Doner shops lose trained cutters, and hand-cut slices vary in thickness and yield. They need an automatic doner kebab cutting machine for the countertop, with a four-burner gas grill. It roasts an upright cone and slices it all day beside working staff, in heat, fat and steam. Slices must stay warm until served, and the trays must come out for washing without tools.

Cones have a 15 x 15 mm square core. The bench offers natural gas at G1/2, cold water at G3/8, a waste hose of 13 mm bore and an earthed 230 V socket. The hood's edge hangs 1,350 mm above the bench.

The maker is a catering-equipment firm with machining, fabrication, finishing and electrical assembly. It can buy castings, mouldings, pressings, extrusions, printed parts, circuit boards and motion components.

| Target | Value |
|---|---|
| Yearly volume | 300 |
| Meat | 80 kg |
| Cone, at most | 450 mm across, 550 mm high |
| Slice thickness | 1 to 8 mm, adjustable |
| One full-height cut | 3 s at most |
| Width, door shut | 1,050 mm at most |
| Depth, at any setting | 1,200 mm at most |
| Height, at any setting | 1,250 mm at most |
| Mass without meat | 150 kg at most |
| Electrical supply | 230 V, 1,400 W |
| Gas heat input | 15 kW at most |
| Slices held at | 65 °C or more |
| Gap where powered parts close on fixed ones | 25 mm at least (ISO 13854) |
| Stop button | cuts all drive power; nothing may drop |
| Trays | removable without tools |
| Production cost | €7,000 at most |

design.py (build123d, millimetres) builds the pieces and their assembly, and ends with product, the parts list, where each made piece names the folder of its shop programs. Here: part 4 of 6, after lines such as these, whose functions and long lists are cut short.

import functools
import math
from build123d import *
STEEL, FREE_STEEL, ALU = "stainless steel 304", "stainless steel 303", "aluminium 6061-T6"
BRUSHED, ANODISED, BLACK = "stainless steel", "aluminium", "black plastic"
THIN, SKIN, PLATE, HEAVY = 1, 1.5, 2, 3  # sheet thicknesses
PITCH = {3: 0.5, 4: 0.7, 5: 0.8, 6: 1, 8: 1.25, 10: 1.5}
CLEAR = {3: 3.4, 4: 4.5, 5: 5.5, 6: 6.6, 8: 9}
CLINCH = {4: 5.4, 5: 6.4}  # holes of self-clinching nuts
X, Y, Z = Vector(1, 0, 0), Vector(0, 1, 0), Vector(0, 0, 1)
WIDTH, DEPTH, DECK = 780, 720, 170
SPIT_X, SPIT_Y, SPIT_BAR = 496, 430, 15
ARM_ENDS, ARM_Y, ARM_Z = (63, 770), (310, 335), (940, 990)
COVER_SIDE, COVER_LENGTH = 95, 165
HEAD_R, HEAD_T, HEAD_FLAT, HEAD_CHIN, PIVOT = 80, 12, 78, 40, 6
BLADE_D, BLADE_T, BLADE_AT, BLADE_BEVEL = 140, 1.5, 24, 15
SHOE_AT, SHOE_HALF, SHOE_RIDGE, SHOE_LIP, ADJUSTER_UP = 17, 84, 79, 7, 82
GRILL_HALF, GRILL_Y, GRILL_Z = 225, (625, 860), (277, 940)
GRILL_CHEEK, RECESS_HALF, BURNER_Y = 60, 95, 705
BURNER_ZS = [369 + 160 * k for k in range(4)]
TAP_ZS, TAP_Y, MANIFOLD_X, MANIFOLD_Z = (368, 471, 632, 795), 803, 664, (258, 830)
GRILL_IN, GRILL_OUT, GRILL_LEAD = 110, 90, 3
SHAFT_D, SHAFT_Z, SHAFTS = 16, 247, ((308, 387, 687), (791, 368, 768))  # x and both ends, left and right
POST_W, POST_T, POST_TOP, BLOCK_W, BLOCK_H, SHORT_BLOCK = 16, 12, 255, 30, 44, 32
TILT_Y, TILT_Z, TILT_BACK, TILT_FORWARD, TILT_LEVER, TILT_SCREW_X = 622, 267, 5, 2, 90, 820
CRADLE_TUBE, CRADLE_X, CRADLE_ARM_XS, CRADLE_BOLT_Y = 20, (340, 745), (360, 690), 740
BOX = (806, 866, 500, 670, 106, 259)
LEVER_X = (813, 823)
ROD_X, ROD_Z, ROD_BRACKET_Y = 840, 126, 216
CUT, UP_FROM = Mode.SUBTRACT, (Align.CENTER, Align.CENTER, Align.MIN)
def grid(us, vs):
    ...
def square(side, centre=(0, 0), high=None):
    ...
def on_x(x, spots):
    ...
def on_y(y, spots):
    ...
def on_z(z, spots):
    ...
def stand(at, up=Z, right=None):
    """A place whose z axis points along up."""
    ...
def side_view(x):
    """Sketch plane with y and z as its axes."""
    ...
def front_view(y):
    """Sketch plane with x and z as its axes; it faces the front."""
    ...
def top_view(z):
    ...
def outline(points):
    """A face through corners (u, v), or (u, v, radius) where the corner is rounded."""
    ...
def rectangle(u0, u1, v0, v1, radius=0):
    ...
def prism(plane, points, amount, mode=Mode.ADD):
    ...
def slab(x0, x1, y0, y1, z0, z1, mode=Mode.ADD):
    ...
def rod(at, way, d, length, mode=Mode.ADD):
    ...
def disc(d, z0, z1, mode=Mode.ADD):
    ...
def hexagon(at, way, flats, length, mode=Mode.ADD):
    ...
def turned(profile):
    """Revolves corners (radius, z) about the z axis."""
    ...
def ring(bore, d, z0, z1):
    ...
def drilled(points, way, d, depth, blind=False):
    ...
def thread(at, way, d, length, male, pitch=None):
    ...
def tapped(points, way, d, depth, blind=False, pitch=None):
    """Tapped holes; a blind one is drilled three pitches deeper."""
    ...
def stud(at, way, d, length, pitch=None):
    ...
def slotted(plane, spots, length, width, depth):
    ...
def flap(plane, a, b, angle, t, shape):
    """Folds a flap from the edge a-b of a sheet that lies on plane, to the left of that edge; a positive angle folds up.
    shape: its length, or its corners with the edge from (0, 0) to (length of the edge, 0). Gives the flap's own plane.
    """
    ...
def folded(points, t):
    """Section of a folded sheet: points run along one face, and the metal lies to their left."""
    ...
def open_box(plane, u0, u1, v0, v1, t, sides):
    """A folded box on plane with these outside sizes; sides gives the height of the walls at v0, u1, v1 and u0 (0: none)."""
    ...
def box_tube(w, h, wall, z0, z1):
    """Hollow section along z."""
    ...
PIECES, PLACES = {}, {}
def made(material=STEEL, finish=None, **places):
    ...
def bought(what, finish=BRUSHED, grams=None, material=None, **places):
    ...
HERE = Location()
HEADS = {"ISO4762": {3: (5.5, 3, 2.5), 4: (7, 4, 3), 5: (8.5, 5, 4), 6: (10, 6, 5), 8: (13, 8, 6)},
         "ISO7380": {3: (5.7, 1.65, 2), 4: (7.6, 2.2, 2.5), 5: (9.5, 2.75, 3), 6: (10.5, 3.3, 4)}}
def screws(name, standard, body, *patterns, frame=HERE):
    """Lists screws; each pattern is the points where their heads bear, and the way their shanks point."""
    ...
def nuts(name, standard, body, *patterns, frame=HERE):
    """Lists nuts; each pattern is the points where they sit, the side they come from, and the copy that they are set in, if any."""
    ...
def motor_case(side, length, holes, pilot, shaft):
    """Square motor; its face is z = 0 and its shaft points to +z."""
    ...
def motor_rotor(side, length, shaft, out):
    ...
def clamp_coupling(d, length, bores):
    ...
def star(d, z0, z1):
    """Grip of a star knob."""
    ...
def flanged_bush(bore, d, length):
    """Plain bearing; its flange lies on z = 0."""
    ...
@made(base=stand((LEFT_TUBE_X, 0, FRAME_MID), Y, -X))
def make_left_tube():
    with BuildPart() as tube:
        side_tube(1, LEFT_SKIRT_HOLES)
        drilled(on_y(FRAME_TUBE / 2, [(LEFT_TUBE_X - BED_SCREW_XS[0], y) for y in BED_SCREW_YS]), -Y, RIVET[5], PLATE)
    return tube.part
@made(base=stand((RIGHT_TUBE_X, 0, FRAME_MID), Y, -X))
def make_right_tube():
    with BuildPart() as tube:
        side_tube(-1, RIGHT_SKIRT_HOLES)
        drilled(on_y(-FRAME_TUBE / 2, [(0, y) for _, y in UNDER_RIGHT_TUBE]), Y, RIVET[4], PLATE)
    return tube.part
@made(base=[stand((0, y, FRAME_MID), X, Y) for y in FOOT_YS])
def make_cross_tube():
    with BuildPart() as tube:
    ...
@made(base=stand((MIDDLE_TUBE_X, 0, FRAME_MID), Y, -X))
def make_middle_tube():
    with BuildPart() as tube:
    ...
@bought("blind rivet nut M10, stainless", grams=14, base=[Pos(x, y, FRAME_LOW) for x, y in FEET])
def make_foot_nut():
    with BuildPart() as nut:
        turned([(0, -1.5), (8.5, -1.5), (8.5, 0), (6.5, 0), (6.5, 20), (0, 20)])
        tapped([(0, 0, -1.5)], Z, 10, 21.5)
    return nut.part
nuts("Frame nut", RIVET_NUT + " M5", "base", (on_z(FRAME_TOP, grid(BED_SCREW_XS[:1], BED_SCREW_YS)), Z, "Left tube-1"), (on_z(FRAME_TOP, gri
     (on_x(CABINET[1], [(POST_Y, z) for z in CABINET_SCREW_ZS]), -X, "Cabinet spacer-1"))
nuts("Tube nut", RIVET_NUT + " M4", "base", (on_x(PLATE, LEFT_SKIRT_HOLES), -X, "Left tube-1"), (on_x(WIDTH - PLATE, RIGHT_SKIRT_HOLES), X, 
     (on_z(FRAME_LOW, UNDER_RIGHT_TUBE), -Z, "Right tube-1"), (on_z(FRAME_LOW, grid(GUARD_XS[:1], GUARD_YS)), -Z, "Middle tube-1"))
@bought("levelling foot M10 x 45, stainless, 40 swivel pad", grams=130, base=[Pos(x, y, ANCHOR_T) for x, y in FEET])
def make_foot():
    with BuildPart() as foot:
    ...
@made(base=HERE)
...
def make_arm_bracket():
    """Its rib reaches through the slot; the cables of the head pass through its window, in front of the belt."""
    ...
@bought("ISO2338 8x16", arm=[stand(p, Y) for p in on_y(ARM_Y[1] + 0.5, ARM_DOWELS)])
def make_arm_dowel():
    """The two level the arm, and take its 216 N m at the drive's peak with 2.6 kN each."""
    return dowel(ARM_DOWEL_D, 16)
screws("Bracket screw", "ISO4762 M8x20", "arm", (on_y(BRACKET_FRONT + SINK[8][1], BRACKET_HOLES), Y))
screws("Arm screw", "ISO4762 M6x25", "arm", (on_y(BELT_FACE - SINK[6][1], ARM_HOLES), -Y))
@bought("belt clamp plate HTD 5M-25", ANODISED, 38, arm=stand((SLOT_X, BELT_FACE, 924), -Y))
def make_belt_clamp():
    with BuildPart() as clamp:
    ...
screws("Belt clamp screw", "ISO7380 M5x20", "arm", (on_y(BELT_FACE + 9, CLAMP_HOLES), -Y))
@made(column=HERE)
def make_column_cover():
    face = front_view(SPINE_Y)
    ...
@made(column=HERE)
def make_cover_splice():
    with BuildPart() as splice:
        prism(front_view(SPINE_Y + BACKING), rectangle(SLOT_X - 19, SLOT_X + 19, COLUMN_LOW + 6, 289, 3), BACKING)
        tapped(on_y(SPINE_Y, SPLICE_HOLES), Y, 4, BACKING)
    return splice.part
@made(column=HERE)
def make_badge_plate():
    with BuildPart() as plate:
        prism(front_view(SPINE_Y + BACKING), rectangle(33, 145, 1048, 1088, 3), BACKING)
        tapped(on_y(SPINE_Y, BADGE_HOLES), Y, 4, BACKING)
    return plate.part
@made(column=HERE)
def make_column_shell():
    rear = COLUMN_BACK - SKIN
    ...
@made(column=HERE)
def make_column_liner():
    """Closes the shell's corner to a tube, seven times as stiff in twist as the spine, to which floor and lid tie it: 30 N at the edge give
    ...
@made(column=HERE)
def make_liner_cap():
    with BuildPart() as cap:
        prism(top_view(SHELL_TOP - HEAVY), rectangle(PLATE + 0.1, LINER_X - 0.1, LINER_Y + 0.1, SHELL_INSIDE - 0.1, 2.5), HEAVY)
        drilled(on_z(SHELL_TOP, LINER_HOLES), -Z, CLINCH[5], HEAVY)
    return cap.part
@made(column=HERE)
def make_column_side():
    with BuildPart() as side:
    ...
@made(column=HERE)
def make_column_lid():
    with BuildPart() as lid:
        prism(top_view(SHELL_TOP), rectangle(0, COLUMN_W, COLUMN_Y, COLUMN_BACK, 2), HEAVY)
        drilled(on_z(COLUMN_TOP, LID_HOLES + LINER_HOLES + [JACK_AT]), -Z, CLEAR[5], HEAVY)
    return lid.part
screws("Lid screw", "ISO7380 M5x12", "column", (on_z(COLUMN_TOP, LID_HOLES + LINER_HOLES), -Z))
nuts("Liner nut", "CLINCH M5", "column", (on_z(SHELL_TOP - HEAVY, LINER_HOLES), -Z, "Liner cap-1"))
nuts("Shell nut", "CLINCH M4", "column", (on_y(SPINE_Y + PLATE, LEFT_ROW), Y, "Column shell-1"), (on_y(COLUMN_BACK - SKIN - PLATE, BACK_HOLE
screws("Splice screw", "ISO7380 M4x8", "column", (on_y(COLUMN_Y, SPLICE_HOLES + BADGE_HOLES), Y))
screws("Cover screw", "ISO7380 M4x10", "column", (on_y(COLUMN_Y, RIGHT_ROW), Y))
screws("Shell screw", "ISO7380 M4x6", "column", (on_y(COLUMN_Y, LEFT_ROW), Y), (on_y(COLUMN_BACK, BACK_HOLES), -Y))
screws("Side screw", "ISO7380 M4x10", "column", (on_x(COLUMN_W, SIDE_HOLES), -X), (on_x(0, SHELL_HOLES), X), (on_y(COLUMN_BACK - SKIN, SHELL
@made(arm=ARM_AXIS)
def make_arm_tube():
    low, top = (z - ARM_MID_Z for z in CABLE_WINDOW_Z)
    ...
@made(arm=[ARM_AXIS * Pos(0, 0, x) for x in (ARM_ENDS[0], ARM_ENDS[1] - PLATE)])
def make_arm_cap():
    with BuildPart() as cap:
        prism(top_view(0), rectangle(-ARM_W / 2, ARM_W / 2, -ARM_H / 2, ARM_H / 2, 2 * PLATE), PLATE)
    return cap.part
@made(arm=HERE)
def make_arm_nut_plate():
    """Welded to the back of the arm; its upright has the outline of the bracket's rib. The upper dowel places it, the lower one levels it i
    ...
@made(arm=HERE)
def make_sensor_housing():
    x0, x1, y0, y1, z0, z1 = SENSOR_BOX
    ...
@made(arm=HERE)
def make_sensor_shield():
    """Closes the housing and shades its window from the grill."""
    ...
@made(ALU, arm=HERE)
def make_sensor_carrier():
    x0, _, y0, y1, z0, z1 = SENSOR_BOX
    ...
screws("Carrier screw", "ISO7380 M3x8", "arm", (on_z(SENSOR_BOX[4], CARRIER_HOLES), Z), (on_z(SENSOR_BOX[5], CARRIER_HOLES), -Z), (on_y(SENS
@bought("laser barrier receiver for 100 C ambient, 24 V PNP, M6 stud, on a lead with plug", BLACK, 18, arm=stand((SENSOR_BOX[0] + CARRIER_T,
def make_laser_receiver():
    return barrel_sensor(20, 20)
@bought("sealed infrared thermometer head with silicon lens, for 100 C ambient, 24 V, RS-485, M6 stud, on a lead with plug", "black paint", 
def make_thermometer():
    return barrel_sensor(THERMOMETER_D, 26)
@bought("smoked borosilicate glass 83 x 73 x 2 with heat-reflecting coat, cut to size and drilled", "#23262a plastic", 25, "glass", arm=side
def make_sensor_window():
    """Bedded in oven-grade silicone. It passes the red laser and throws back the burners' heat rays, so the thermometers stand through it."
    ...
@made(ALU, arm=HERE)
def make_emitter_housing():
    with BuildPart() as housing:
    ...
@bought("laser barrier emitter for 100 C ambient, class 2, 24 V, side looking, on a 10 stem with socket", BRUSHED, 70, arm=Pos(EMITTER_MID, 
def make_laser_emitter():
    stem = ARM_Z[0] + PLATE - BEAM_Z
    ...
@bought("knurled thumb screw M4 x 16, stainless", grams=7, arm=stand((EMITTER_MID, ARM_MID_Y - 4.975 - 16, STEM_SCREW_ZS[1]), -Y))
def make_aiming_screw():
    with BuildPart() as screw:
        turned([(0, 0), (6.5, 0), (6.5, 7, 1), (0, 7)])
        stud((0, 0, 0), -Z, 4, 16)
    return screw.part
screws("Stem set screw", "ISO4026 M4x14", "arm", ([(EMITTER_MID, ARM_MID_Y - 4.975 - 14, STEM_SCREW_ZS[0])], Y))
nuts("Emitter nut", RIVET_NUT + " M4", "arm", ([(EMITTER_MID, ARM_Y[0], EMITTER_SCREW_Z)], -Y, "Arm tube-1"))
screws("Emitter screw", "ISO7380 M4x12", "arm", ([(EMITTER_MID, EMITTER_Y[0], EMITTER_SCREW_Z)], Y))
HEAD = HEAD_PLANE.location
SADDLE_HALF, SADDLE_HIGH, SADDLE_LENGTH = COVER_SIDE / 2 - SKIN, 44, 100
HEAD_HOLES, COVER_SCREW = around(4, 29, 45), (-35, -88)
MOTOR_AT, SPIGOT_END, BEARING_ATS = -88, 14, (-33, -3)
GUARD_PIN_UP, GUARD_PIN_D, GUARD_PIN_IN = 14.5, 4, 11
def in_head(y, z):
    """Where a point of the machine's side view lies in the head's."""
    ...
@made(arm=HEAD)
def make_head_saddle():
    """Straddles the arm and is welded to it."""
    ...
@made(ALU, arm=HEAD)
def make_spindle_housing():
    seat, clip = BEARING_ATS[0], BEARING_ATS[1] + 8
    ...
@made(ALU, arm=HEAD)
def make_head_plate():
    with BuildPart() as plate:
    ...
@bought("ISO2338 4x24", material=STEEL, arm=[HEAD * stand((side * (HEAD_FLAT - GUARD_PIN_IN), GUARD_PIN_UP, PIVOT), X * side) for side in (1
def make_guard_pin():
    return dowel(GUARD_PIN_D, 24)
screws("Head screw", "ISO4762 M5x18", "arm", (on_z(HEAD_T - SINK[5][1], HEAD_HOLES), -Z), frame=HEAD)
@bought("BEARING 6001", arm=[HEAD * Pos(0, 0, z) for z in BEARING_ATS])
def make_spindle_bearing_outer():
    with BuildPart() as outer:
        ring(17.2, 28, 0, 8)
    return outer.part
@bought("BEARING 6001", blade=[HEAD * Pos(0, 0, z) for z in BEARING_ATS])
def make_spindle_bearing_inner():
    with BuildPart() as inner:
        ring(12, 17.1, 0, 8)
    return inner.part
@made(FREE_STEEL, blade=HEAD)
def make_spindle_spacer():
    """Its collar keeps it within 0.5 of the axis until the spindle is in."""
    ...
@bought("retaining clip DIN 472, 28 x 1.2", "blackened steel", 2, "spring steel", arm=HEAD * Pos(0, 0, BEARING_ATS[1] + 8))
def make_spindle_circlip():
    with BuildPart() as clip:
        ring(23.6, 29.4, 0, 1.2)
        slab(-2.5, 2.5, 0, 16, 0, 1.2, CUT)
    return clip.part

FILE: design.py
PIECES["Spindle circlip"]["flexible"] = True


@bought("shaft seal 15 x 28 x 7, food-grade FKM", "#2f5fb0 rubber", 5, "rubber FKM", arm=HEAD * Pos(0, 0, SPIGOT_END - 7))
def make_spindle_seal():
    with BuildPart() as seal:
        turned([(7.5, 1), (8.7, 1), (9.5, 5), (12.3, 5), (12.3, 0), (14, 0), (14, 7), (8.3, 7), (7.5, 3)])
    return seal.part


BLADE_SEAT, BLADE_FLATS, SPANNER_FLATS = 16, 13, 30


@made(FREE_STEEL, blade=HEAD)
def make_spindle():
    """A flat 30 spanner, slid in behind the blade, holds it while the blade screw is turned."""
    shoulder, end, nose = BEARING_ATS[1] + 8, MOTOR_AT + 23, BLADE_AT + BLADE_T - 0.2
    with BuildPart() as spindle:
        turned([(0, end), (3.5, end), (3.99, end + 0.5), (3.99, end + 22), (5.5, end + 22), (6.005, end + 24), (6.005, shoulder), (7, shoulder), (7.5, shoulder + 1.5), (7.5, SPIGOT_END + 2),
                (18, SPIGOT_END + 2), (18, BLADE_AT), (BLADE_SEAT / 2 - 0.03, BLADE_AT), (BLADE_SEAT / 2 - 0.03, nose), (0, nose)])
        for side in (1, -1):
            slab(side * (BLADE_FLATS / 2 - 0.05), side * 10, -10, 10, BLADE_AT, nose, CUT)
            slab(side * (SPANNER_FLATS / 2 - 0.1), side * 20, -20, 20, SPIGOT_END + 2, BLADE_AT, CUT)
        tapped([(0, 0, nose)], -Z, 6, 12, True)  # right-handed, and the blade turns so as to tighten it
    return spindle.part


@made("stainless steel 420", "polished stainless steel", blade=HEAD * Pos(0, 0, BLADE_AT + BLADE_T) * Rot(0, 180, 0))
def make_blade():
    """Its flat face, toward the meat, is z = 0."""
    r, run = BLADE_D / 2, BLADE_T / math.tan(math.radians(BLADE_BEVEL))
    with BuildPart() as blade:
        turned([(0, 0), (r, 0), (r - run, BLADE_T), (0, BLADE_T)])
        disc(BLADE_SEAT + 0.1, 0, BLADE_T, CUT)
        for side in (1, -1):
            slab(side * (BLADE_FLATS / 2 + 0.05), side * 10, -10, 10, 0, BLADE_T)
    return blade.part


@bought("slotted blade screw M6 x 10, 28 head, stainless", grams=17, blade=HEAD * Pos(0, 0, BLADE_AT + BLADE_T))
def make_blade_screw():
    with BuildPart() as screw:
        turned([(0, 0), (14, 0), (14, 1.5), (9, 3.5), (0, 3.5)])
        stud((0, 0, 0), -Z, 6, 10)
        slab(-14, 14, -1, 1, 1.5, 3.5, CUT)
    return screw.part


BLADE_MOTOR, BLADE_MOTOR_UNIT = HEAD * Pos(0, 0, MOTOR_AT), "brushless motor 57 x 62, 24 V, 100 W, 0.32 Nm, 3000 rpm, Hall sensors"


@bought(BLADE_MOTOR_UNIT, "black paint", 560, arm=BLADE_MOTOR)
def make_blade_motor():
    with BuildPart() as case:
        motor_case(57, 62, NEMA23, NEMA23_PILOT, 8)
        slab(28.5, 41, -6, 10, -56, -42)  # socket
    return case.part


@bought(BLADE_MOTOR_UNIT, "steel", 190, blade=BLADE_MOTOR)
def make_blade_rotor():
    with BuildPart() as rotor:
        motor_rotor(57, 62, 8, 21)
    return rotor.part


@bought("clamp coupling 20 x 26, bores 8 and 8", ANODISED, 18, blade=BLADE_MOTOR * Pos(0, 0, 9))
def make_blade_coupling():
    with BuildPart() as coupling:
        clamp_coupling(20, 26, (8, 8))
    return coupling.part


screws("Blade motor screw", "ISO4762 M4x12", "arm", (on_z(-5, square(NEMA23)), Z), frame=BLADE_MOTOR)


def cover_side_cuts():
    """The notch for the arm and the hole for the screw, in a side of the motor cover."""
    corner, foot = in_head(ARM_Y[0] - 1, ARM_Z[1] + 2), in_head(ARM_Y[0] - 1, 930)
    prism(side_view(-COVER_SIDE / 2), [(*corner, 2), (corner[0], 1), (foot[0], 1), foot], COVER_SIDE, CUT)
    drilled(on_x(-COVER_SIDE / 2, [COVER_SCREW]), X, CLEAR[4], COVER_SIDE)


@made(arm=HEAD)
def make_motor_cover():
    """Top, end and one side; the seams are welded and ground."""
    h = COVER_SIDE / 2
    with BuildPart() as cover:
        open_box(Plane((0, h, 0), x_dir=X, z_dir=-Y), -h, h, -COVER_LENGTH, -0.5, SKIN, [COVER_SIDE, COVER_SIDE, 0, 0])
        cover_side_cuts()
    return cover.part


@made(arm=HEAD)
def make_cover_floor():
    """Its other side and its floor."""
    h, back, front = COVER_SIDE / 2, SKIN - COVER_LENGTH, -84
    with BuildPart() as floor:
        prism(top_view(back), folded([(-h, h - SKIN), (-h, -h), (h - SKIN, -h)], SKIN), -0.5 - back)
        slab(SKIN - h, h, -h, 0, front, 0, CUT)
        slab(-h, h, -h, 2 * SKIN - h, front, 0, CUT)
        cover_side_cuts()
    return floor.part


nuts("Saddle nut", "CLINCH M4", "arm", *((on_x(side * (SADDLE_HALF - HEAVY), [COVER_SCREW]), X * -side, "Head saddle-1") for side in (1, -1)), frame=HEAD)
screws("Motor cover screw", "ISO7380 M4x8", "arm", (on_x(COVER_SIDE / 2, [COVER_SCREW]), -X), (on_x(-COVER_SIDE / 2, [COVER_SCREW]), X), frame=HEAD)
EAR_X, EAR_HALF, GUARD_AT = SHOE_HALF + 2 * PLATE, 11, 31
GUARD_EAR_X = EAR_X + 0.5


def ear(reach, wide=2 * EAR_HALF):
    """A rounded ear whose hole lies reach beyond its bend."""
    return [(0, 0), (wide, 0), (wide, reach + EAR_HALF, EAR_HALF), (0, reach + EAR_HALF, EAR_HALF)]


@made(shoe=HEAD)
def make_shoe():
    """Rides on the meat ahead of the edge; rocking it sets the thickness of the slice. Its fork slips down from behind the thickness nut, which keeps its setting."""
    face, h = top_view(SHOE_AT), SHOE_HALF
    with BuildPart() as shoe:
        disc(2 * math.hypot(h, 22), SHOE_AT, SHOE_AT + PLATE)
        slab(-2 * h, 2 * h, -2 * h, 22, SHOE_AT, SHOE_AT + PLATE, CUT)
        prism(face, rectangle(-h, h, -SHOE_RIDGE, 22), PLATE)
        prism(face, [(-36, 76), (36, 76), (0, ADJUSTER_UP + 12, 14)], PLATE)
        disc(BLADE_D + 6, SHOE_AT, SHOE_AT + PLATE, CUT)
        flap(face, (-h, -SHOE_RIDGE), (h, -SHOE_RIDGE), -60, PLATE, [(0, 0), (2 * h, 0), (2 * h, SHOE_LIP, 3), (0, SHOE_LIP, 3)])
        flap(face, (h, -EAR_HALF), (h, EAR_HALF), -90, PLATE, ear(SHOE_AT - PLATE - PIVOT))
        flap(face, (-h, EAR_HALF), (-h, -EAR_HALF), -90, PLATE, ear(SHOE_AT - PLATE - PIVOT))
        drilled([(-EAR_X, 0, PIVOT)], X, 10, 2 * EAR_X)
        slotted(face, [(0, ADJUSTER_UP + 8)], 6.8, 24, PLATE)
    return shoe.part


@made(arm=HEAD)
def make_blade_cover():
    """A notch in each ear slides up onto a pin in the head plate, so that it can neither swing nor be fitted askew."""
    face, h, top = top_view(GUARD_AT), GUARD_EAR_X - SKIN, GUARD_PIN_UP + 4
    shape = ear(GUARD_AT - SKIN - PIVOT, EAR_HALF + top)
    with BuildPart() as cover:
        disc(BLADE_D + 2, GUARD_AT, GUARD_AT + SKIN)
        slab(-h, h, -h, -16, GUARD_AT, GUARD_AT + SKIN, CUT)
        prism(face, rectangle(-h, h, -EAR_HALF, top), SKIN)
        flap(face, (h, -EAR_HALF), (h, top), -90, SKIN, shape)
        flap(face, (-h, top), (-h, -EAR_HALF), -90, SKIN, shape)
        slotted(side_view(-GUARD_EAR_X - SKIN), [(top, PIVOT)], 13, GUARD_PIN_D + 0.2, 2 * (GUARD_EAR_X + SKIN))
        drilled([(-GUARD_EAR_X - SKIN, 0, PIVOT)], X, CLEAR[5], 2 * (GUARD_EAR_X + SKIN))
    return cover.part


@made(FREE_STEEL, arm=[HEAD * stand((side * HEAD_FLAT, 0, PIVOT), X * side) for side in (1, -1)])
def make_shoe_pivot():
    step, end = EAR_X - PLATE - 0.3 - HEAD_FLAT, GUARD_EAR_X - HEAD_FLAT
    with BuildPart() as bush:
        turned([(2.75, 0), (6, 0), (6, step), (4.96, step), (4.96, end - 0.3), (4.66, end), (2.75, end)])
    return bush.part


@bought("flanged hand screw M5 x 22, stainless", grams=16, arm=[HEAD * stand((side * (GUARD_EAR_X + SKIN), 0, PIVOT), X * side) for side in (1, -1)])
def make_flanged_screw():
    with BuildPart() as screw:
        turned([(0, 0), (9, 0), (9, 2), (7, 2), (7, 11, 1.5), (0, 11)])
        stud((0, 0, 0), -Z, 5, 22)
    return screw.part


ADJUSTER, ADJUSTER_GAP = HEAD * Pos(0, ADJUSTER_UP, 0), 13


@bought("knurled thumb screw M6 x 40, 28 head, stainless", grams=46, thickness=ADJUSTER)
def make_thickness_screw():
    """One turn changes the slice by 0.9."""
    head = -ADJUSTER_GAP
    with BuildPart() as screw:
        turned([(0, head - 12), (4.5, head - 12, 1), (4.5, head - 8), (13.2, head - 8), (14, head - 7.2), (14, head - 0.8), (13.2, head), (3, head), (3, 26.2), (2.2, 27), (0, 27)])
        thread((0, 0, 27), -Z, 6, 36, True)
    return screw.part


nuts("Thickness nut", "ISO7040 M6", "thickness", ([(0, 0, SHOE_AT + PLATE)], Z), frame=ADJUSTER)


@made(arm=ADJUSTER * Pos(0, 0, -ADJUSTER_GAP))
def make_thickness_spring():
    """Keeps the screw where it is set."""
    with BuildPart() as spring:
        ring(7.6, 9, 0, ADJUSTER_GAP)
    return spring.part


# ---------------------------------------------------------------- grill slide

BUFFER_T, BUSHING_D, BUSHING_LENGTH, SHAFT_LEAD_IN, SHAFT_WAY = 10, 24, 30, (0.5, 1.5), SHAFT_D + 2
CARRIAGES = [(x, front + BUFFER_T + GRILL_IN, rear - BUFFER_T - GRILL_OUT) for x, front, rear in SHAFTS]
CARRIAGE_ENDS = [stand((x, y, SHAFT_Z), way) for x, *ends in CARRIAGES for y, way in zip(ends, (-Y, Y))]  # z points out of the block
LEFT_BLOCK, SHORT_BLOCK_SCREW, BLOCK_SCREW_RISE = CARRIAGES[0][2] - CARRIAGES[0][1], 22, 17
RAIL_PLATE_Z, CHEEK_T, STAY_LENGTH = (143, 177), 6, 90
LEFT_CHEEK_X, INNER_CHEEK_X = (x - BLOCK_W / 2 - CHEEK_T for x, *_ in SHAFTS)
CHEEK_PITCH = BLOCK_W + CHEEK_T
BLOCK_HOLES = [grid((front + inset, rear - inset), (SHAFT_Z - BLOCK_SCREW_RISE, SHAFT_Z + BLOCK_SCREW_RISE)) for (_, front, rear), inset in zip(CARRIAGES, (LEFT_BLOCK / 4, SHORT_BLOCK_SCREW))]
GEARMOTOR_Y, CHEEK_WAY = 538, (600, 138)
GEARMOTOR_HOLES, TILT_NUT_Y, TILT_SCREW_Z = square(22, (GEARMOTOR_Y, ROD_Z)), 594, TILT_Z - TILT_LEVER
TILT_NUT_HOLES = [(TILT_NUT_Y, TILT_SCREW_Z + rise) for rise in (-9.5, 9.5)]
BOX_REAR_HOLES, BOX_FLOOR_HOLES = ([(BOX[0] + CHEEK_T / 2, v) for v in spots] for spots in ((148, 184), (575, 645)))
LEFT_PIN_D, PIN_D, PIN_FLATS, BOSS = 12, 20, 16, 17
LEVER_HEEL, LEVER_BACK = Vector(6, -TILT_LEVER - 12), Vector(BOSS - 6, TILT_LEVER + 6).normalized()  # its rear edge, about the pin
STOP_SPOT = (LEVER_HEEL + LEVER_BACK * 10 + LEVER_BACK.cross(Z) * HEADS["ISO4762"][6][0] / 2).rotate(Axis.Z, TILT_FORWARD)
TILT_STOP = (TILT_Y + STOP_SPOT.X, TILT_Z + STOP_SPOT.Y)
KNOB_OUT, KNOB_IN = 6, 2.5  # turns


def guide_shaft(length):
    r, (across, along) = SHAFT_D / 2, SHAFT_LEAD_IN
    with BuildPart() as shaft:
        turned([(0, 0), (r - across, 0), (r, along), (r, length - along), (r - across, length), (0, length)])
        tapped([(0, 0, 0)], Z, 6, 12, True)
        tapped([(0, 0, length)], -Z, 6, 12, True)
    return shaft.part


@made("hardened shaft steel", "chrome", base=stand((*SHAFTS[0][:2], SHAFT_Z), Y))
def make_grill_shaft():
    return guide_shaft(SHAFTS[0][2] - SHAFTS[0][1])


@made("hardened shaft steel", "chrome", base=stand((*SHAFTS[1][:2], SHAFT_Z), Y))
def make_long_grill_shaft():
    return guide_shaft(SHAFTS[1][2] - SHAFTS[1][1])


def shaft_post(low):
    slab(-POST_W / 2, POST_W / 2, -POST_T / 2, POST_T / 2, low, POST_TOP)
    drilled([(0, -POST_T / 2, SHAFT_Z)], Y, CLEAR[6], POST_T)


@made(base=[Pos(x, y, 0) for x, y in LEFT_POSTS])
def make_left_post():
    with BuildPart() as post:
        shaft_post(DECK)
        tapped([(0, 0, DECK)], Z, 6, 14, True)
    return post.part


@made(base=[Pos(x, y, 0) for x, y in RIGHT_POSTS])
def make_right_post():
    with BuildPart() as post:
        shaft_post(RAIL_PLATE_Z[0])
    return post.part


@made(base=HERE)
def make_post_plate():
    with BuildPart() as plate:
        prism(side_view(WIDTH), rectangle(RIGHT_POSTS[0][1] - 11, RIGHT_POSTS[1][1] + 11, *RAIL_PLATE_Z, 2), HEAVY)
        drilled(on_x(WIDTH, RAIL_PLATE_HOLES), X, CLEAR[5], HEAVY)
    return plate.part


@made(base=Pos(SHAFTS[1][0], SHAFTS[1][2], RAIL_PLATE_Z[1]))
def make_post_stay():
    """Braces the rear post, which stands beyond the base."""
    with BuildPart() as stay:
        slab(-POST_W / 2, POST_W / 2, -STAY_LENGTH, 0, -POST_T, 0)
    return stay.part


screws("Post screw", "ISO7380 M6x12", "base", (on_z(UNDER_DECK, LEFT_POSTS), Z))
screws("Post plate screw", "ISO7380 M5x8", "base", (on_x(WIDTH + HEAVY, RAIL_PLATE_HOLES), -X))
for title, (shaft_x, shaft_front, shaft_rear) in zip(("Left shaft screw", "Right shaft screw"), SHAFTS):
    screws(title, "ISO7380 M6x20", "base", ([(shaft_x, shaft_front - POST_T, SHAFT_Z)], Y), ([(shaft_x, shaft_rear + POST_T, SHAFT_Z)], -Y))


@bought("buffer ring 17 x 28 x 10, silicone", "black rubber", 4, "silicone", slide=CARRIAGE_ENDS)
def make_buffer_ring():
    with BuildPart() as buffer:
        turned([(8.5, 0), (14, 0), (14, BUFFER_T, 2), (8.5, BUFFER_T)])
    return buffer.part


def bushing_block(length, mouths, rows):
    """Hangs from z = 0. Each mouth has a chamfered seat with a shoulder for a bushing."""
    with BuildPart() as block:
        slab(-BLOCK_W / 2, BLOCK_W / 2, -BLOCK_H / 2, BLOCK_H / 2, -length, 0)
        disc(SHAFT_WAY, -length, 0, CUT)
        for z, way in mouths:
            rod((0, 0, z), way, BUSHING_D, BUSHING_LENGTH, CUT)
            with Locations(stand((0, 0, z), way)):
                Cone(BUSHING_D / 2 + 0.5, BUSHING_D / 2, 0.5, align=UP_FROM, mode=CUT)
        tapped(on_x(-BLOCK_W / 2, grid((-BLOCK_SCREW_RISE, BLOCK_SCREW_RISE), [-row for row in rows])), X, 5, BLOCK_W)
    return block.part


@made(ALU, slide=CARRIAGE_ENDS[0])
def make_bushing_block():
    return bushing_block(LEFT_BLOCK, [(0, -Z), (-LEFT_BLOCK, Z)], (LEFT_BLOCK / 4, 3 * LEFT_BLOCK / 4))


@made(ALU, slide=CARRIAGE_ENDS[2:])
def make_short_block():
    """The two hold their bushings 150 apart: the grill's overhang puts 270 N at most on one, whose static rating is 620."""
    return bushing_block(SHORT_BLOCK, [(0, -Z)], [SHORT_BLOCK_SCREW])


@bought("linear ball bushing KH1630, sealed", "blackened steel", 28, slide=CARRIAGE_ENDS)
def make_ball_bushing():
    with BuildPart() as bushing:
        ring(SHAFT_D + 0.04, BUSHING_D, -BUSHING_LENGTH, 0)
    return bushing.part


CHEEK_LOW = SHAFT_Z - BLOCK_H / 2 - 2


@made(slide=[HERE, Pos(CHEEK_PITCH, 0, 0)])
def make_left_cheek():
    """One on each side of the block, so that the tilt pin runs in two bushes and draws this carriage along square."""
    front, top = CARRIAGES[0][1], TILT_Z + CRADLE_TUBE / 2 - 0.3
    with BuildPart() as cheek:
        prism(side_view(LEFT_CHEEK_X), [(front, CHEEK_LOW, 3), (TILT_Y - 10, CHEEK_LOW, 3), (TILT_Y + 11, TILT_Z - 14, 10), (TILT_Y + 11, top, 12), (front, top, 3)], CHEEK_T)
        drilled(on_x(LEFT_CHEEK_X, BLOCK_HOLES[0]), X, CLEAR[5], CHEEK_T)
        drilled([(LEFT_CHEEK_X, TILT_Y, TILT_Z)], X, LEFT_PIN_D + 2, CHEEK_T)
    return cheek.part


@made(slide=HERE)
def make_inner_cheek():
    """Holds the second bush of the right pin."""
    rear, top = CARRIAGES[1][2], TILT_Z + BOSS
    with BuildPart() as cheek:
        prism(side_view(INNER_CHEEK_X), [(rear - SHORT_BLOCK, CHEEK_LOW, 3), (rear, CHEEK_LOW, 3), (rear, TILT_Z + 4, 3), (TILT_Y + 8, top, BOSS), (TILT_Y - BOSS, top, BOSS), (TILT_Y - BOSS, TILT_Z - 10, BOSS)], CHEEK_T)
        drilled(on_x(INNER_CHEEK_X, BLOCK_HOLES[1][2:]), X, CLEAR[5], CHEEK_T)
        drilled([(INNER_CHEEK_X, TILT_Y, TILT_Z)], X, PIN_D + 2, CHEEK_T)
    return cheek.part


@made(slide=HERE)
def make_right_cheek():
    """The left wall of the drive box."""
    x0, _, y0, y1, z0, _ = BOX
    front, rear, low, top = y0 + SKIN, y1 - SKIN, z0 + SKIN, TILT_Z + 4
    with BuildPart() as cheek:
        prism(side_view(x0), [(front, low), (rear, low), (rear, top, 3), (TILT_Y + 26, top), (TILT_Y + 12, TILT_Z + BOSS, 12), (TILT_Y - 12, TILT_Z + BOSS, 12),
                              (TILT_Y - 26, top), (front, top, 3)], CHEEK_T)
        drilled(on_x(x0, BLOCK_HOLES[1]), X, CLEAR[5], CHEEK_T)
        drilled(on_x(x0, GEARMOTOR_HOLES + TILT_NUT_HOLES), X, CLEAR[4], CHEEK_T)
        drilled([(x0, TILT_Y, TILT_Z)], X, PIN_D + 2, CHEEK_T)
        drilled(on_x(x0, [CHEEK_WAY]), X, 14, CHEEK_T)  # for the motor's cable
        tapped(on_x(x0, [HOME_AT]), X, 3, CHEEK_T)
        tapped(on_x(x0, [TILT_STOP]), X, 6, CHEEK_T)
        tapped(on_y(rear, BOX_REAR_HOLES), -Y, 3, 8, True)
        tapped(on_z(low, BOX_FLOOR_HOLES), Z, 3, 8, True)
    return cheek.part


screws("Left block screw", "ISO7380 M5x20", "slide", (on_x(LEFT_CHEEK_X, BLOCK_HOLES[0]), X), (on_x(LEFT_CHEEK_X + CHEEK_PITCH + CHEEK_T, BLOCK_HOLES[0]), -X))
screws("Right block screw", "ISO7380 M5x20", "slide", (on_x(BOX[0] + CHEEK_T, BLOCK_HOLES[1]), -X), (on_x(INNER_CHEEK_X, BLOCK_HOLES[1][2:]), X))
screws("Tilt stop screw", "ISO4762 M6x6", "slide", (on_x(BOX[0] + CHEEK_T, [TILT_STOP]), -X))  # keeps the grill from being pulled over onto the spit


@bought("flanged plain bearing 12 x 14 x 6, PEEK", "beige plastic", 1, slide=[stand((x + CHEEK_T, TILT_Y, TILT_Z), X) for x in (LEFT_CHEEK_X, LEFT_CHEEK_X + CHEEK_PITCH)])
def make_left_bush():
    with BuildPart() as bush:
        flanged_bush(LEFT_PIN_D, LEFT_PIN_D + 2, CHEEK_T)
    return bush.part


@bought("flanged plain bearing 20 x 22 x 6, PEEK", "beige plastic", 1, slide=[stand((x, TILT_Y, TILT_Z), -X) for x in (BOX[0], INNER_CHEEK_X)])
def make_right_bush():
    with BuildPart() as bush:
        flanged_bush(PIN_D, PIN_D + 2, CHEEK_T)
    return bush.part


@made(slide=HERE)
def make_drive_box():
    """Draws off to the right; the lead screw and the tilt knob stay in place."""
    x0, x1, y0, y1, z0, z1 = BOX
    with BuildPart() as box:
        open_box(Plane((x1, 0, 0), x_dir=Z, z_dir=-X), z0, z1, y0, y1, SKIN, [x1 - x0 + 12, x1 - x0 - CHEEK_T, x1 - x0 + 4, x1 - x0 + 4])
        slab(x0 - 12, x0, y0, y0 + SKIN, SHAFT_Z - 26, z1, CUT)
        slab(x0 - 4, x0 + 0.5, y1 - SKIN, y1, HOME_AT[1] - 9, z1, CUT)
        slab(x0, LEVER_X[1] + 12, TILT_Y - BOSS - 4, TILT_Y + BOSS + 4, z1 - SKIN, z1, CUT)
        for x, z, r, wall, deep in ((ROD_X, ROD_Z, 7.5, y1, y1 - y0), (TILT_SCREW_X, TILT_SCREW_Z, 4.5, y0 + SKIN, SKIN)):
            prism(front_view(wall), [(x0 - 12, z - r), (x + r, z - r, r), (x + r, z + r, r), (x0 - 12, z + r)], deep, CUT)
        drilled(on_y(y1, BOX_REAR_HOLES), -Y, CLEAR[3], SKIN)
        drilled(on_z(z0, BOX_FLOOR_HOLES), Z, CLEAR[3], SKIN)
    return box.part


screws("Box screw", "ISO7380 M3x8", "slide", (on_y(BOX[3], BOX_REAR_HOLES), -Y), (on_z(BOX[4], BOX_FLOOR_HOLES), Z))
ROD_AXIS = stand((ROD_X, 0, ROD_Z), Y, -X)  # z is the machine's y, y is up
GEARMOTOR = "geared DC motor 24 V 25 W, 200 rpm, 0.8 Nm, with encoder, driven nut and stainless lead screw Tr12x3 x 540 with M8 end"


@bought(GEARMOTOR, "zinc steel", 520, slide=ROD_AXIS * Pos(0, 0, GEARMOTOR_Y))
def make_grill_motor():
    foot = ROD_X - BOX[0] - CHEEK_T
    with BuildPart() as case:
        prism(top_view(-18), [(foot, -17.5), (foot, 17.5), (-20, 17.5), (-20, -17.5, 14)], 36)
        rod((-5, 17.5, 0), Y, 36, 70)
        rod((-5, 87.5, 0), Y, 30, 16)
        rod((-5, 96, 0), Z, 11, 22)  # socket
        disc(22.04, -18, 18, CUT)
        disc(29, -10.02, 10.02, CUT)
        tapped(on_x(foot, square(22)), -X, 4, 8)
    return case.part


@bought(GEARMOTOR, "bronze", 110, lead_nut=ROD_AXIS * Pos(0, 0, GEARMOTOR_Y))
def make_lead_nut():
    with BuildPart() as nut:
        turned([(6.02, -18), (11, -18), (11, -10), (14, -10), (14, 10), (11, 10), (11, 18), (6.02, 18)])
    return nut.part


BRACKET_T, ROD_STUD, ROD_LENGTH = 5, 105, 540


@bought(GEARMOTOR, BRUSHED, 340, base=ROD_AXIS * Pos(0, 0, ROD_BRACKET_Y + BRACKET_T))
def make_lead_screw():
    with BuildPart() as screw:
        disc(12, 0, ROD_LENGTH - ROD_STUD)
        stud((0, 0, 0), -Z, 8, ROD_STUD)
    return screw.part


screws("Grill motor screw", "ISO7380 M4x12", "slide", (on_x(BOX[0], GEARMOTOR_HOLES + TILT_NUT_HOLES), X))


@made(base=HERE)
def make_rod_bracket():
    y, t, low, top = ROD_BRACKET_Y, BRACKET_T, ROD_Z - 34, ROD_Z + 24
    with BuildPart() as bracket:
        prism(top_view(low), folded([(WIDTH, y + 40), (WIDTH, y), (ROD_X + 12, y)], t), top - low)
        prism(front_view(y + t), [(WIDTH + 18, top), (WIDTH + 18, ROD_Z + 14, 4), (ROD_X + 12, ROD_Z + 11, 9), (ROD_X + 12, ROD_Z - 11, 9), (WIDTH + 18, ROD_Z - 16, 4), (WIDTH + 18, low),
                                  (ROD_X + 20, low), (ROD_X + 20, top)], t, CUT)
        drilled([(ROD_X, y, ROD_Z)], Y, 8.2, t)
        drilled(on_x(WIDTH, ROD_BRACKET_HOLES), X, CLEAR[5], t)
    return bracket.part


screws("Rod bracket screw", "ISO7380 M5x10", "base", (on_x(WIDTH + BRACKET_T, ROD_BRACKET_HOLES), -X))


@made(base=ROD_AXIS)
def make_rod_sleeve():
    with BuildPart() as sleeve:
        ring(9, 14, ROD_BRACKET_Y - 85, ROD_BRACKET_Y)
    return sleeve.part


@bought("star knob DIN 6336, 40, M8 nut", BLACK, 22, base=stand((ROD_X, ROD_BRACKET_Y - 85, ROD_Z), -Y))
def make_rod_knob():
    """Clamps the lead screw to the base; taken off, it frees the grill to be pushed back by hand."""
    with BuildPart() as knob:
        star(42, 14, 27)
        disc(18, 0, 14)
        tapped([(0, 0, 0)], Z, 8, 18)
    return knob.part


@made("brass C360", "brass", slide=Pos(BOX[0] + CHEEK_T + 9, TILT_NUT_Y, TILT_SCREW_Z))
def make_tilt_nut():
    with BuildPart() as nut:
        slab(-9, 9, -9, 9, -15, 15)
        tapped([(TILT_SCREW_X - BOX[0] - CHEEK_T - 9, -9, 0)], Y, 8, 18)
        tapped(on_x(-9, [(0, z - TILT_SCREW_Z) for _, z in TILT_NUT_HOLES]), X, 4, 18)
    return nut.part


@bought("star knob DIN 6336, 36, with M8 x 120 stud", BLACK, 60, tilt_knob=stand((TILT_SCREW_X, TILT_Y - 10 - 120, TILT_SCREW_Z), -Y))
def make_tilt_knob():
    with BuildPart() as knob:
        star(38, 10, 22)
        disc(16, 0, 10)
        stud((0, 0, 0), -Z, 8, 117)
        turned([(0, -120), (1, -120), (4, -117), (0, -117)])
    return knob.part


nuts("Tilt stop nut", "ISO7040 M8", "tilt_knob", ([(TILT_SCREW_X, BOX[2] + SKIN + KNOB_OUT * PITCH[8], TILT_SCREW_Z)], Y))  # meets the box as the knob is wound out
TILT_AXIS = stand((0, TILT_Y, TILT_Z), X)  # z is the machine's x, x its y
PIN_BODY, PIN_SHOULDERS = CRADLE_TUBE - 2 * PLATE - 0.1, (LEFT_CHEEK_X + CHEEK_PITCH + CHEEK_T + 2.5, INNER_CHEEK_X - 1.3)


@made(cradle=TILT_AXIS)
def make_cradle_beam():
    with BuildPart() as tube:
        box_tube(CRADLE_TUBE, CRADLE_TUBE, PLATE, *CRADLE_X)
    return tube.part


@made(cradle=[stand((x, 0, TILT_Z), Y, -X) for x in CRADLE_ARM_XS])
def make_cradle_arm():
    h = CRADLE_TUBE / 2
    with BuildPart() as bar:
        slab(-h, h, -h, h, TILT_Y + h, GRILL_Y[1] - 10)
        drilled([(0, h, CRADLE_BOLT_Y)], -Y, CLEAR[8], CRADLE_TUBE)
    return bar.part


@made(cradle=TILT_AXIS)
def make_left_pin():
    """Floats in its bushes, so that the two shafts need not be exactly their distance apart."""
    end, shoulder, r = LEFT_CHEEK_X - 8, PIN_SHOULDERS[0], LEFT_PIN_D / 2 - 0.03
    with BuildPart() as pin:
        turned([(0, end), (r - 1, end), (r, end + 1), (r, shoulder), (PIN_BODY / 2, shoulder), (PIN_BODY / 2, CRADLE_X[0] + 30), (0, CRADLE_X[0] + 30)])
    return pin.part


@made(cradle=TILT_AXIS)
def make_right_pin():
    """Its square carries the grill's 23 N m from the lever."""
    end, shoulder, r, flat = LEVER_X[1] - 0.3, PIN_SHOULDERS[1], PIN_D / 2 - 0.03, PIN_FLATS / 2 - 0.03
    with BuildPart() as pin:
        turned([(0, CRADLE_X[1] - 30), (PIN_BODY / 2, CRADLE_X[1] - 30), (PIN_BODY / 2, CRADLE_X[1]), (12, CRADLE_X[1]), (12, shoulder),
                (r, shoulder), (r, end - 0.5), (r - 0.5, end), (0, end)])
        for side in (1, -1):
            slab(side * flat, side * PIN_D, -PIN_D, PIN_D, LEVER_X[0], end, CUT)
            slab(-PIN_D, PIN_D, side * flat, side * PIN_D, LEVER_X[0], end, CUT)
        tapped([(0, 0, end)], -Z, 6, 12, True)
    return pin.part


@made(cradle=TILT_AXIS)
def make_tilt_lever():
    """The grill's weight holds it on the tip of the star knob's stud."""
    (x0, x1), h = LEVER_X, PIN_FLATS / 2 + 0.05
    with BuildPart() as lever:
        prism(top_view(x0), [(-10, LEVER_HEEL.Y, 4), (LEVER_HEEL.X, LEVER_HEEL.Y, 4), (BOSS, -6, 20), (BOSS, BOSS, BOSS - 1), (-BOSS, BOSS, BOSS - 1), (-BOSS, -12, 6), (-10, -28, 6)], x1 - x0)
        prism(top_view(x0), rectangle(-h, h, -h, h, 3), x1 - x0, CUT)
    return lever.part


screws("Lever screw", "ISO7380 M6x12", "cradle", ([(LEVER_X[1] + 3, TILT_Y, TILT_Z)], -X))


# ---------------------------------------------------------------- grill: its pieces are drawn about its middle plane

GRILL = Pos(SPIT_X, 0, 0)
CASE_LOW, CASE_TOP, CASE_BACK = GRILL_Z[0] + PLATE, GRILL_Z[1] - PLATE, GRILL_Y[1] - THIN
SLANT_IN, SLANT_OUT = Vector(RECESS_HALF, BURNER_Y + PLATE), Vector(GRILL_HALF - GRILL_CHEEK, GRILL_Y[0])
SLANT_WAY = (SLANT_OUT - SLANT_IN).normalized()
SLANT_FACE = Vector(SLANT_WAY.Y, -SLANT_WAY.X)
CASE_HOLES, CASE_BACK_HOLES = [(y, 300) for y in (691, 842)], [(GRILL_HALF - 12, z) for z in (330, 610, 890)]
BURNER_SCREWS, PROBE_RISE = [(-60, 75), (60, 75)], 72
WING_PIVOT, WING_STOP, WING_SPAN = (29, -10), (64, -22), (20, 108)  # along the slant and out of it
CRADLE_BOLTS = [(x - SPIT_X, CRADLE_BOLT_Y) for x in CRADLE_ARM_XS]
HOSE_D, HOSE_TURN, HOSE_Z = 13, 26, MANIFOLD_Z[0] - 4  # the hose leaves the manifold toward the left rear
HOSE_WAY = (-X).rotate(Axis.Z, -HOSE_TURN)
HOSE_CLAMP_AT = Vector(MANIFOLD_X, TAP_Y, HOSE_Z) + HOSE_WAY * 75


def on_slant(along, out, side=1):
    p = SLANT_IN + SLANT_WAY * along + SLANT_FACE * out
    return side * p.X, p.Y


def grill_side(side):
    plan = [(RECESS_HALF - 12, SLANT_IN.Y), (SLANT_IN.X, SLANT_IN.Y), (SLANT_OUT.X, SLANT_OUT.Y), (GRILL_HALF, GRILL_Y[0]), (GRILL_HALF, CASE_BACK), (GRILL_HALF - 22, CASE_BACK)]
    with BuildPart() as shell:
        prism(top_view(CASE_LOW), folded(plan, THIN), CASE_TOP - CASE_LOW)
        slotted(side_view(GRILL_HALF - THIN), [(y, CASE_LOW) for y, _ in CASE_HOLES], CLEAR[4], 2 * (CASE_HOLES[0][1] - CASE_LOW) + CLEAR[4], THIN)
        drilled(on_y(CASE_BACK, CASE_BACK_HOLES), -Y, 2.7, THIN)
        prism(top_view(CASE_LOW), [on_slant(*p) for p in ((11, -3), (44, -3), (44, 3), (11, 3))], 8, CUT)  # for the foot of the wing
        if side > 0:
            drilled(on_x(GRILL_HALF, [(TAP_Y, z) for z in TAP_ZS]), -X, 14.4, THIN)
        else:
            mirror(about=Plane.YZ, mode=Mode.REPLACE)
    return shell.part


@made(cradle=GRILL)
def make_grill_right_side():
    return grill_side(1)


@made(cradle=GRILL)
def make_grill_left_side():
    return grill_side(-1)


@made(cradle=GRILL)
def make_burner_frame():
    face = front_view(BURNER_Y + PLATE)
    with BuildPart() as frame:
        prism(face, rectangle(2 - RECESS_HALF, RECESS_HALF - 2, CASE_LOW, CASE_TOP), PLATE)
        for z in BURNER_ZS:
            prism(face, rectangle(-82.5, 82.5, z - 61, z + 61, 3), PLATE, CUT)
            drilled(on_y(BURNER_Y, [(x, z + rise) for x, rise in BURNER_SCREWS]), Y, CLEAR[4], PLATE)
            drilled([(0, BURNER_Y, z + PROBE_RISE)], Y, CLEAR[6], PLATE)
    return frame.part


@made(cradle=GRILL)
def make_grill_floor():
    h, face, (y0, y1) = GRILL_HALF - THIN - 2 * PLATE, top_view(GRILL_Z[0]), GRILL_Y
    with BuildPart() as floor:
        prism(face, rectangle(-h, h, y0, y1), PLATE)
        flap(face, (h, y0 + 15), (h, y1 - 8), 90, PLATE, 30)
        flap(face, (-h, y1 - 8), (-h, y0 + 15), 90, PLATE, 30)
        for side in (1, -1):
            drilled(on_x(side * (GRILL_HALF - THIN), CASE_HOLES), X * -side, CLINCH[4], PLATE)
            drilled(on_z(GRILL_Z[0], [on_slant(*WING_PIVOT, side)]), Z, 4, PLATE)
        drilled(on_z(GRILL_Z[0], CRADLE_BOLTS), Z, CLEAR[8], PLATE)
        drilled([(HOSE_CLAMP_AT.X - SPIT_X, HOSE_CLAMP_AT.Y, GRILL_Z[0])], Z, CLEAR[6], PLATE)
        x = MANIFOLD_X - SPIT_X
        prism(face, [(x - 38, y1), (x - 38, TAP_Y - 10, 8), (x + 10, TAP_Y - 10, 8), (x + 10, y1)], PLATE, CUT)
        slotted(face, grid((-70, 30), (750, 775, 800, 825)), 80, 10, PLATE)  # air for the burners
    return floor.part


@bought("weld nut DIN 929 M8, stainless", grams=6, cradle=[GRILL * Pos(x, y, CASE_LOW) for x, y in CRADLE_BOLTS])
def make_grill_nut():
    with BuildPart() as nut:
        hexagon((0, 0, 0), Z, 14, 6.5)
        tapped([(0, 0, 0)], Z, 8, 6.5)
    return nut.part


@made(cradle=GRILL)
def make_grill_lid():
    h, face, (y0, y1) = GRILL_HALF, top_view(CASE_TOP), GRILL_Y
    with BuildPart() as lid:
        prism(face, [(-h, y0), (-SLANT_OUT.X, y0), on_slant(8, 0, -1), on_slant(8, 0), (SLANT_OUT.X, y0), (h, y0), (h, y1), (-h, y1)], PLATE)
        flap(face, (h, y0), (h, y1), -90, PLATE, 12)
        flap(face, (-h, y1), (-h, y0), -90, PLATE, 12)
        drilled(on_z(GRILL_Z[1], [on_slant(*p, side) for p in (WING_PIVOT, WING_STOP) for side in (1, -1)]), -Z, 4.2, PLATE)
        slotted(face, grid((-100, 0, 100), (750, 775, 800, 825)), 80, 10, PLATE)
    return lid.part


@made(cradle=GRILL)
def make_grill_back():
    face = front_view(GRILL_Y[1])
    with BuildPart() as back:
        prism(face, rectangle(1 - GRILL_HALF, GRILL_HALF - 1, CASE_LOW, CASE_TOP, 2), THIN)
        drilled(on_y(CASE_BACK, [(side * x, z) for x, z in CASE_BACK_HOLES for side in (1, -1)]), Y, 4, THIN)
        slotted(face, grid((-110, 0, 110), [z + rise for z in BURNER_ZS for rise in (-16, 0, 16)]), 80, 6, THIN)
    return back.part


nuts("Case nut", "CLINCH M4", "cradle", *((on_x(side * (GRILL_HALF - THIN - PLATE), CASE_HOLES), X * -side, "Grill floor-1") for side in (1, -1)), frame=GRILL)
screws("Case screw", "ISO7380 M4x6", "cradle", (on_x(GRILL_HALF, CASE_HOLES), -X), (on_x(-GRILL_HALF, CASE_HOLES), X), frame=GRILL)
screws("Back screw", "TAPPING 3.5x9.5", "cradle", (on_y(GRILL_Y[1], [(side * x, z) for x, z in CASE_BACK_HOLES for side in (1, -1)]), -Y), frame=GRILL)
screws("Grill bolt", "ISO4762 M8x30", "cradle", (on_z(TILT_Z - CRADLE_TUBE / 2, CRADLE_BOLTS), Z), frame=GRILL)
BURNERS, BURNER = [stand((SPIT_X, BURNER_Y, z), -Y) for z in BURNER_ZS], "infrared gas burner 3.25 kW, twin ceramic plaques, with mesh guard"
PLAQUE_XS, PLAQUE = (-42, 42), (78, 118)


@bought(BURNER, "#6b4a35 paint", 900, cradle=BURNERS)
def make_burner():
    """z points at the meat."""
    with BuildPart() as body:
        slab(-91, 91, -68, 88, 0, PLATE)
        slab(-91, 91, 85, 88, PLATE, 14)
        prism(top_view(-40), rectangle(-82, 82, -60, 60, 4), 40)
        rod((-50, 0, -52), X, 30, 125)
        slab(-80.5, 80.5, -58, 58, -38.5, -8, CUT)
        rod((-45, 0, -52), X, 26, 112, CUT)
        slab(-42, -5, -7, 7, -50, -36, CUT)
        for x in PLAQUE_XS:
            slab(x - PLAQUE[0] / 2, x + PLAQUE[0] / 2, -PLAQUE[1] / 2, PLAQUE[1] / 2, -7, PLATE, CUT)
            slab(x - 35, x + 35, -55, 55, -9, -7, CUT)
        drilled([(55, -20, -52)], Y, 14, 40)  # primary air
        tapped([(75, 0, -52)], -X, 8, 8, pitch=1)
        tapped(on_z(0, BURNER_SCREWS), Z, 4, PLATE)
        tapped([(0, PROBE_RISE, 0)], Z, 6, PLATE, pitch=0.75)
    return body.part


@bought(BURNER, "#f0512e paint", 95, cradle=[at * Pos(x, 0, 0) for at in BURNERS for x in PLAQUE_XS])
def make_burner_plaque():
    with BuildPart() as plaque:
        slab(-PLAQUE[0] / 2, PLAQUE[0] / 2, -PLAQUE[1] / 2, PLAQUE[1] / 2, -7, 5)
        disc(7, 5, 10)
    return plaque.part


@bought(BURNER, "#9a7f72 paint", 45, cradle=[at * Pos(0, 0, 10) for at in BURNERS])
def make_burner_mesh():
    spots = [(12 * i + 6 * (j % 2) - 84, 6 * j - 60) for j in range(24) for i in range(15 - j % 2)]
    eyes = [Wire.make_polygon([(x - 5.2, y), (x, y - 5.2), (x + 5.2, y), (x, y + 5.2)]) for x, y in spots if min(math.hypot(x - c, y) for c in PLAQUE_XS) > 4]
    with BuildPart() as mesh:
        extrude(Face(outline(rectangle(-91, 91, -67, 85)).outer_wire(), eyes), 0.6, dir=Z)
    return mesh.part


@bought("gas injector M8x1, 1.4 for natural gas", "brass", 7, cradle=[at * stand((75, 0, -52), X) for at in BURNERS])
def make_injector():
    with BuildPart() as injector:
        hexagon((0, 0, 0), Z, 12, 12)
        stud((0, 0, 0), -Z, 8, 10, 1)
        disc(1.4, -10, 0, CUT)
        disc(6, 0, 12, CUT)
    return injector.part


@bought("flame thermocouple 30 mV, M6x0.75", "brass", 6, cradle=[at * Pos(0, PROBE_RISE, -PLATE) for at in BURNERS])
def make_thermocouple():
    with BuildPart() as probe:
        hexagon((0, 0, -8), Z, 9, 8)
        stud((0, 0, 0), Z, 6, 6, 0.75)
        disc(3, 6, 11)
    return probe.part


screws("Burner screw", "ISO7380 M4x6", "cradle", (on_y(BURNER_Y + PLATE, [(x, z + rise) for z in BURNER_ZS for x, rise in BURNER_SCREWS]), -Y), frame=GRILL)
MANIFOLD, MANIFOLD_D = Pos(MANIFOLD_X, TAP_Y, 0), 16
TAPS, TAP = [stand((SPIT_X + GRILL_HALF, TAP_Y, z), X) for z in TAP_ZS], "gas tap with flame failure valve, and saddle with gasket for 16 tube"
TAP_REACH = SPIT_X + GRILL_HALF - MANIFOLD_X


@made(cradle=MANIFOLD)
def make_manifold():
    with BuildPart() as tube:
        ring(MANIFOLD_D - 2 * SKIN, MANIFOLD_D, *MANIFOLD_Z)
        drilled(on_x(MANIFOLD_D / 2, [(0, z) for z in TAP_ZS]), -X, 6, MANIFOLD_D / 2)
    return tube.part

@bought("socket-weld cap 16, stainless", grams=14, cradle=MANIFOLD * Pos(0, 0, MANIFOLD_Z[1]))
def make_manifold_cap():
    with BuildPart() as cap:
        turned([(8.03, -10), (9.5, -10), (9.5, 2), (0, 2), (0, 0), (8.03, 0)])
    return cap.part


ELBOW, INLET = MANIFOLD * Pos(0, 0, MANIFOLD_Z[0]) * Rot(0, 0, -HOSE_TURN), stand((GAS_INLET[0], DEPTH, GAS_INLET[1]), Y, Z)
HOSE_ENDS, UNION = {"cradle": ELBOW * stand((-14, 0, -4), -X), "base": INLET * stand((0, 14, 19), Y)}, 28


@bought("socket-weld elbow 16 with G3/8 cone end, stainless", grams=50, cradle=ELBOW)
def make_manifold_elbow():
    with BuildPart() as elbow:
        disc(22, -14, 12)
        stud((0, 0, -4), -X, G38, 24, G38_PITCH)
        disc(MANIFOLD_D + 0.06, 0, 12, CUT)
        disc(12, -10, 0, CUT)
        rod((0, 0, -4), -X, 9, 24, CUT)
    return elbow.part


@bought("gas inlet G1/2 with wall flange and G3/8 cone end, brass", "brass", 190, base=INLET)
def make_gas_inlet():
    with BuildPart() as inlet:
        prism(top_view(0), rectangle(-28, 28, -12, 12, 6), 3)
        slab(-13, 13, -12, 12, 3, 32)
        stud((0, 12, 19), Y, G38, 12, G38_PITCH)
        hexagon((0, -12, 19), -Y, 26, 16)
        tapped([(0, -28, 19)], Y, 20.955, 14, pitch=1.814)  # G1/2
        rod((0, -28, 19), Y, 9, 52, CUT)
        drilled(on_z(0, [(-21, 0), (21, 0)]), Z, CLEAR[4], 3)
    return inlet.part


@bought("union nut G3/8 with ferrule, as crimped on the gas hose", "brass", 26, **HOSE_ENDS)
def make_hose_union():
    with BuildPart() as union:
        hexagon((0, 0, 0), Z, 20, 13)
        disc(16, 13, UNION)
        tapped([(0, 0, 0)], Z, G38, 10, pitch=G38_PITCH)
        disc(8, 0, UNION, CUT)
    return union.part


@bought("stainless pipe hanger 13 with M6 boss and heat-proof liner", grams=28, material=STEEL, cradle=stand(HOSE_CLAMP_AT, Z, HOSE_WAY))
def make_hose_hanger():
    """Leads the gas hose to the back of the grill, whence it hangs behind the base and the trays over the whole travel."""
    high = GRILL_Z[0] - HOSE_Z
    with BuildPart() as hanger:
        rod((-8, 0, 0), X, HOSE_D + 8, 16)
        disc(11, 0, high)
        rod((-8, 0, 0), X, HOSE_D + 0.2, 16, CUT)
        tapped([(0, 0, high)], -Z, 6, 11)
    return hanger.part


screws("Hanger screw", "ISO7380 M6x10", "cradle", ([(HOSE_CLAMP_AT.X, HOSE_CLAMP_AT.Y, CASE_LOW)], -Z))
screws("Gas inlet screw", "ISO7380 M4x8", "base", (on_y(DEPTH + 3, GAS_INLET_HOLES), -Y))
STRAP_HOLES = [(-13.5, 0), (13.5, 0)]


@bought(TAP, "brass", 130, cradle=TAPS)
def make_gas_tap():
    """z runs out through the side of the grill, x to the rear."""
    with BuildPart() as tap:
        disc(22, 8 - TAP_REACH, -THIN)
        stud((0, 0, -THIN), Z, 14, 7, 1)
        slab(-19, 19, -12, 12, 1 - TAP_REACH, 12 - TAP_REACH)
        rod((0, 0, -22), -X, 12, 24)  # outlet
        rod((0, 0, -36), X, 12, 22)  # magnet of the flame failure valve
        rod((0, -12, -TAP_REACH), Y, MANIFOLD_D, 24, CUT)
        disc(6, -TAP_REACH, -20, CUT)
        rod((0, 0, -22), -X, 6, 24, CUT)
        disc(8.04, -16, 6, CUT)
        disc(12.04, -28.02, -9.98, CUT)
        tapped(on_z(1 - TAP_REACH, STRAP_HOLES), Z, 4, 11)
    return tap.part
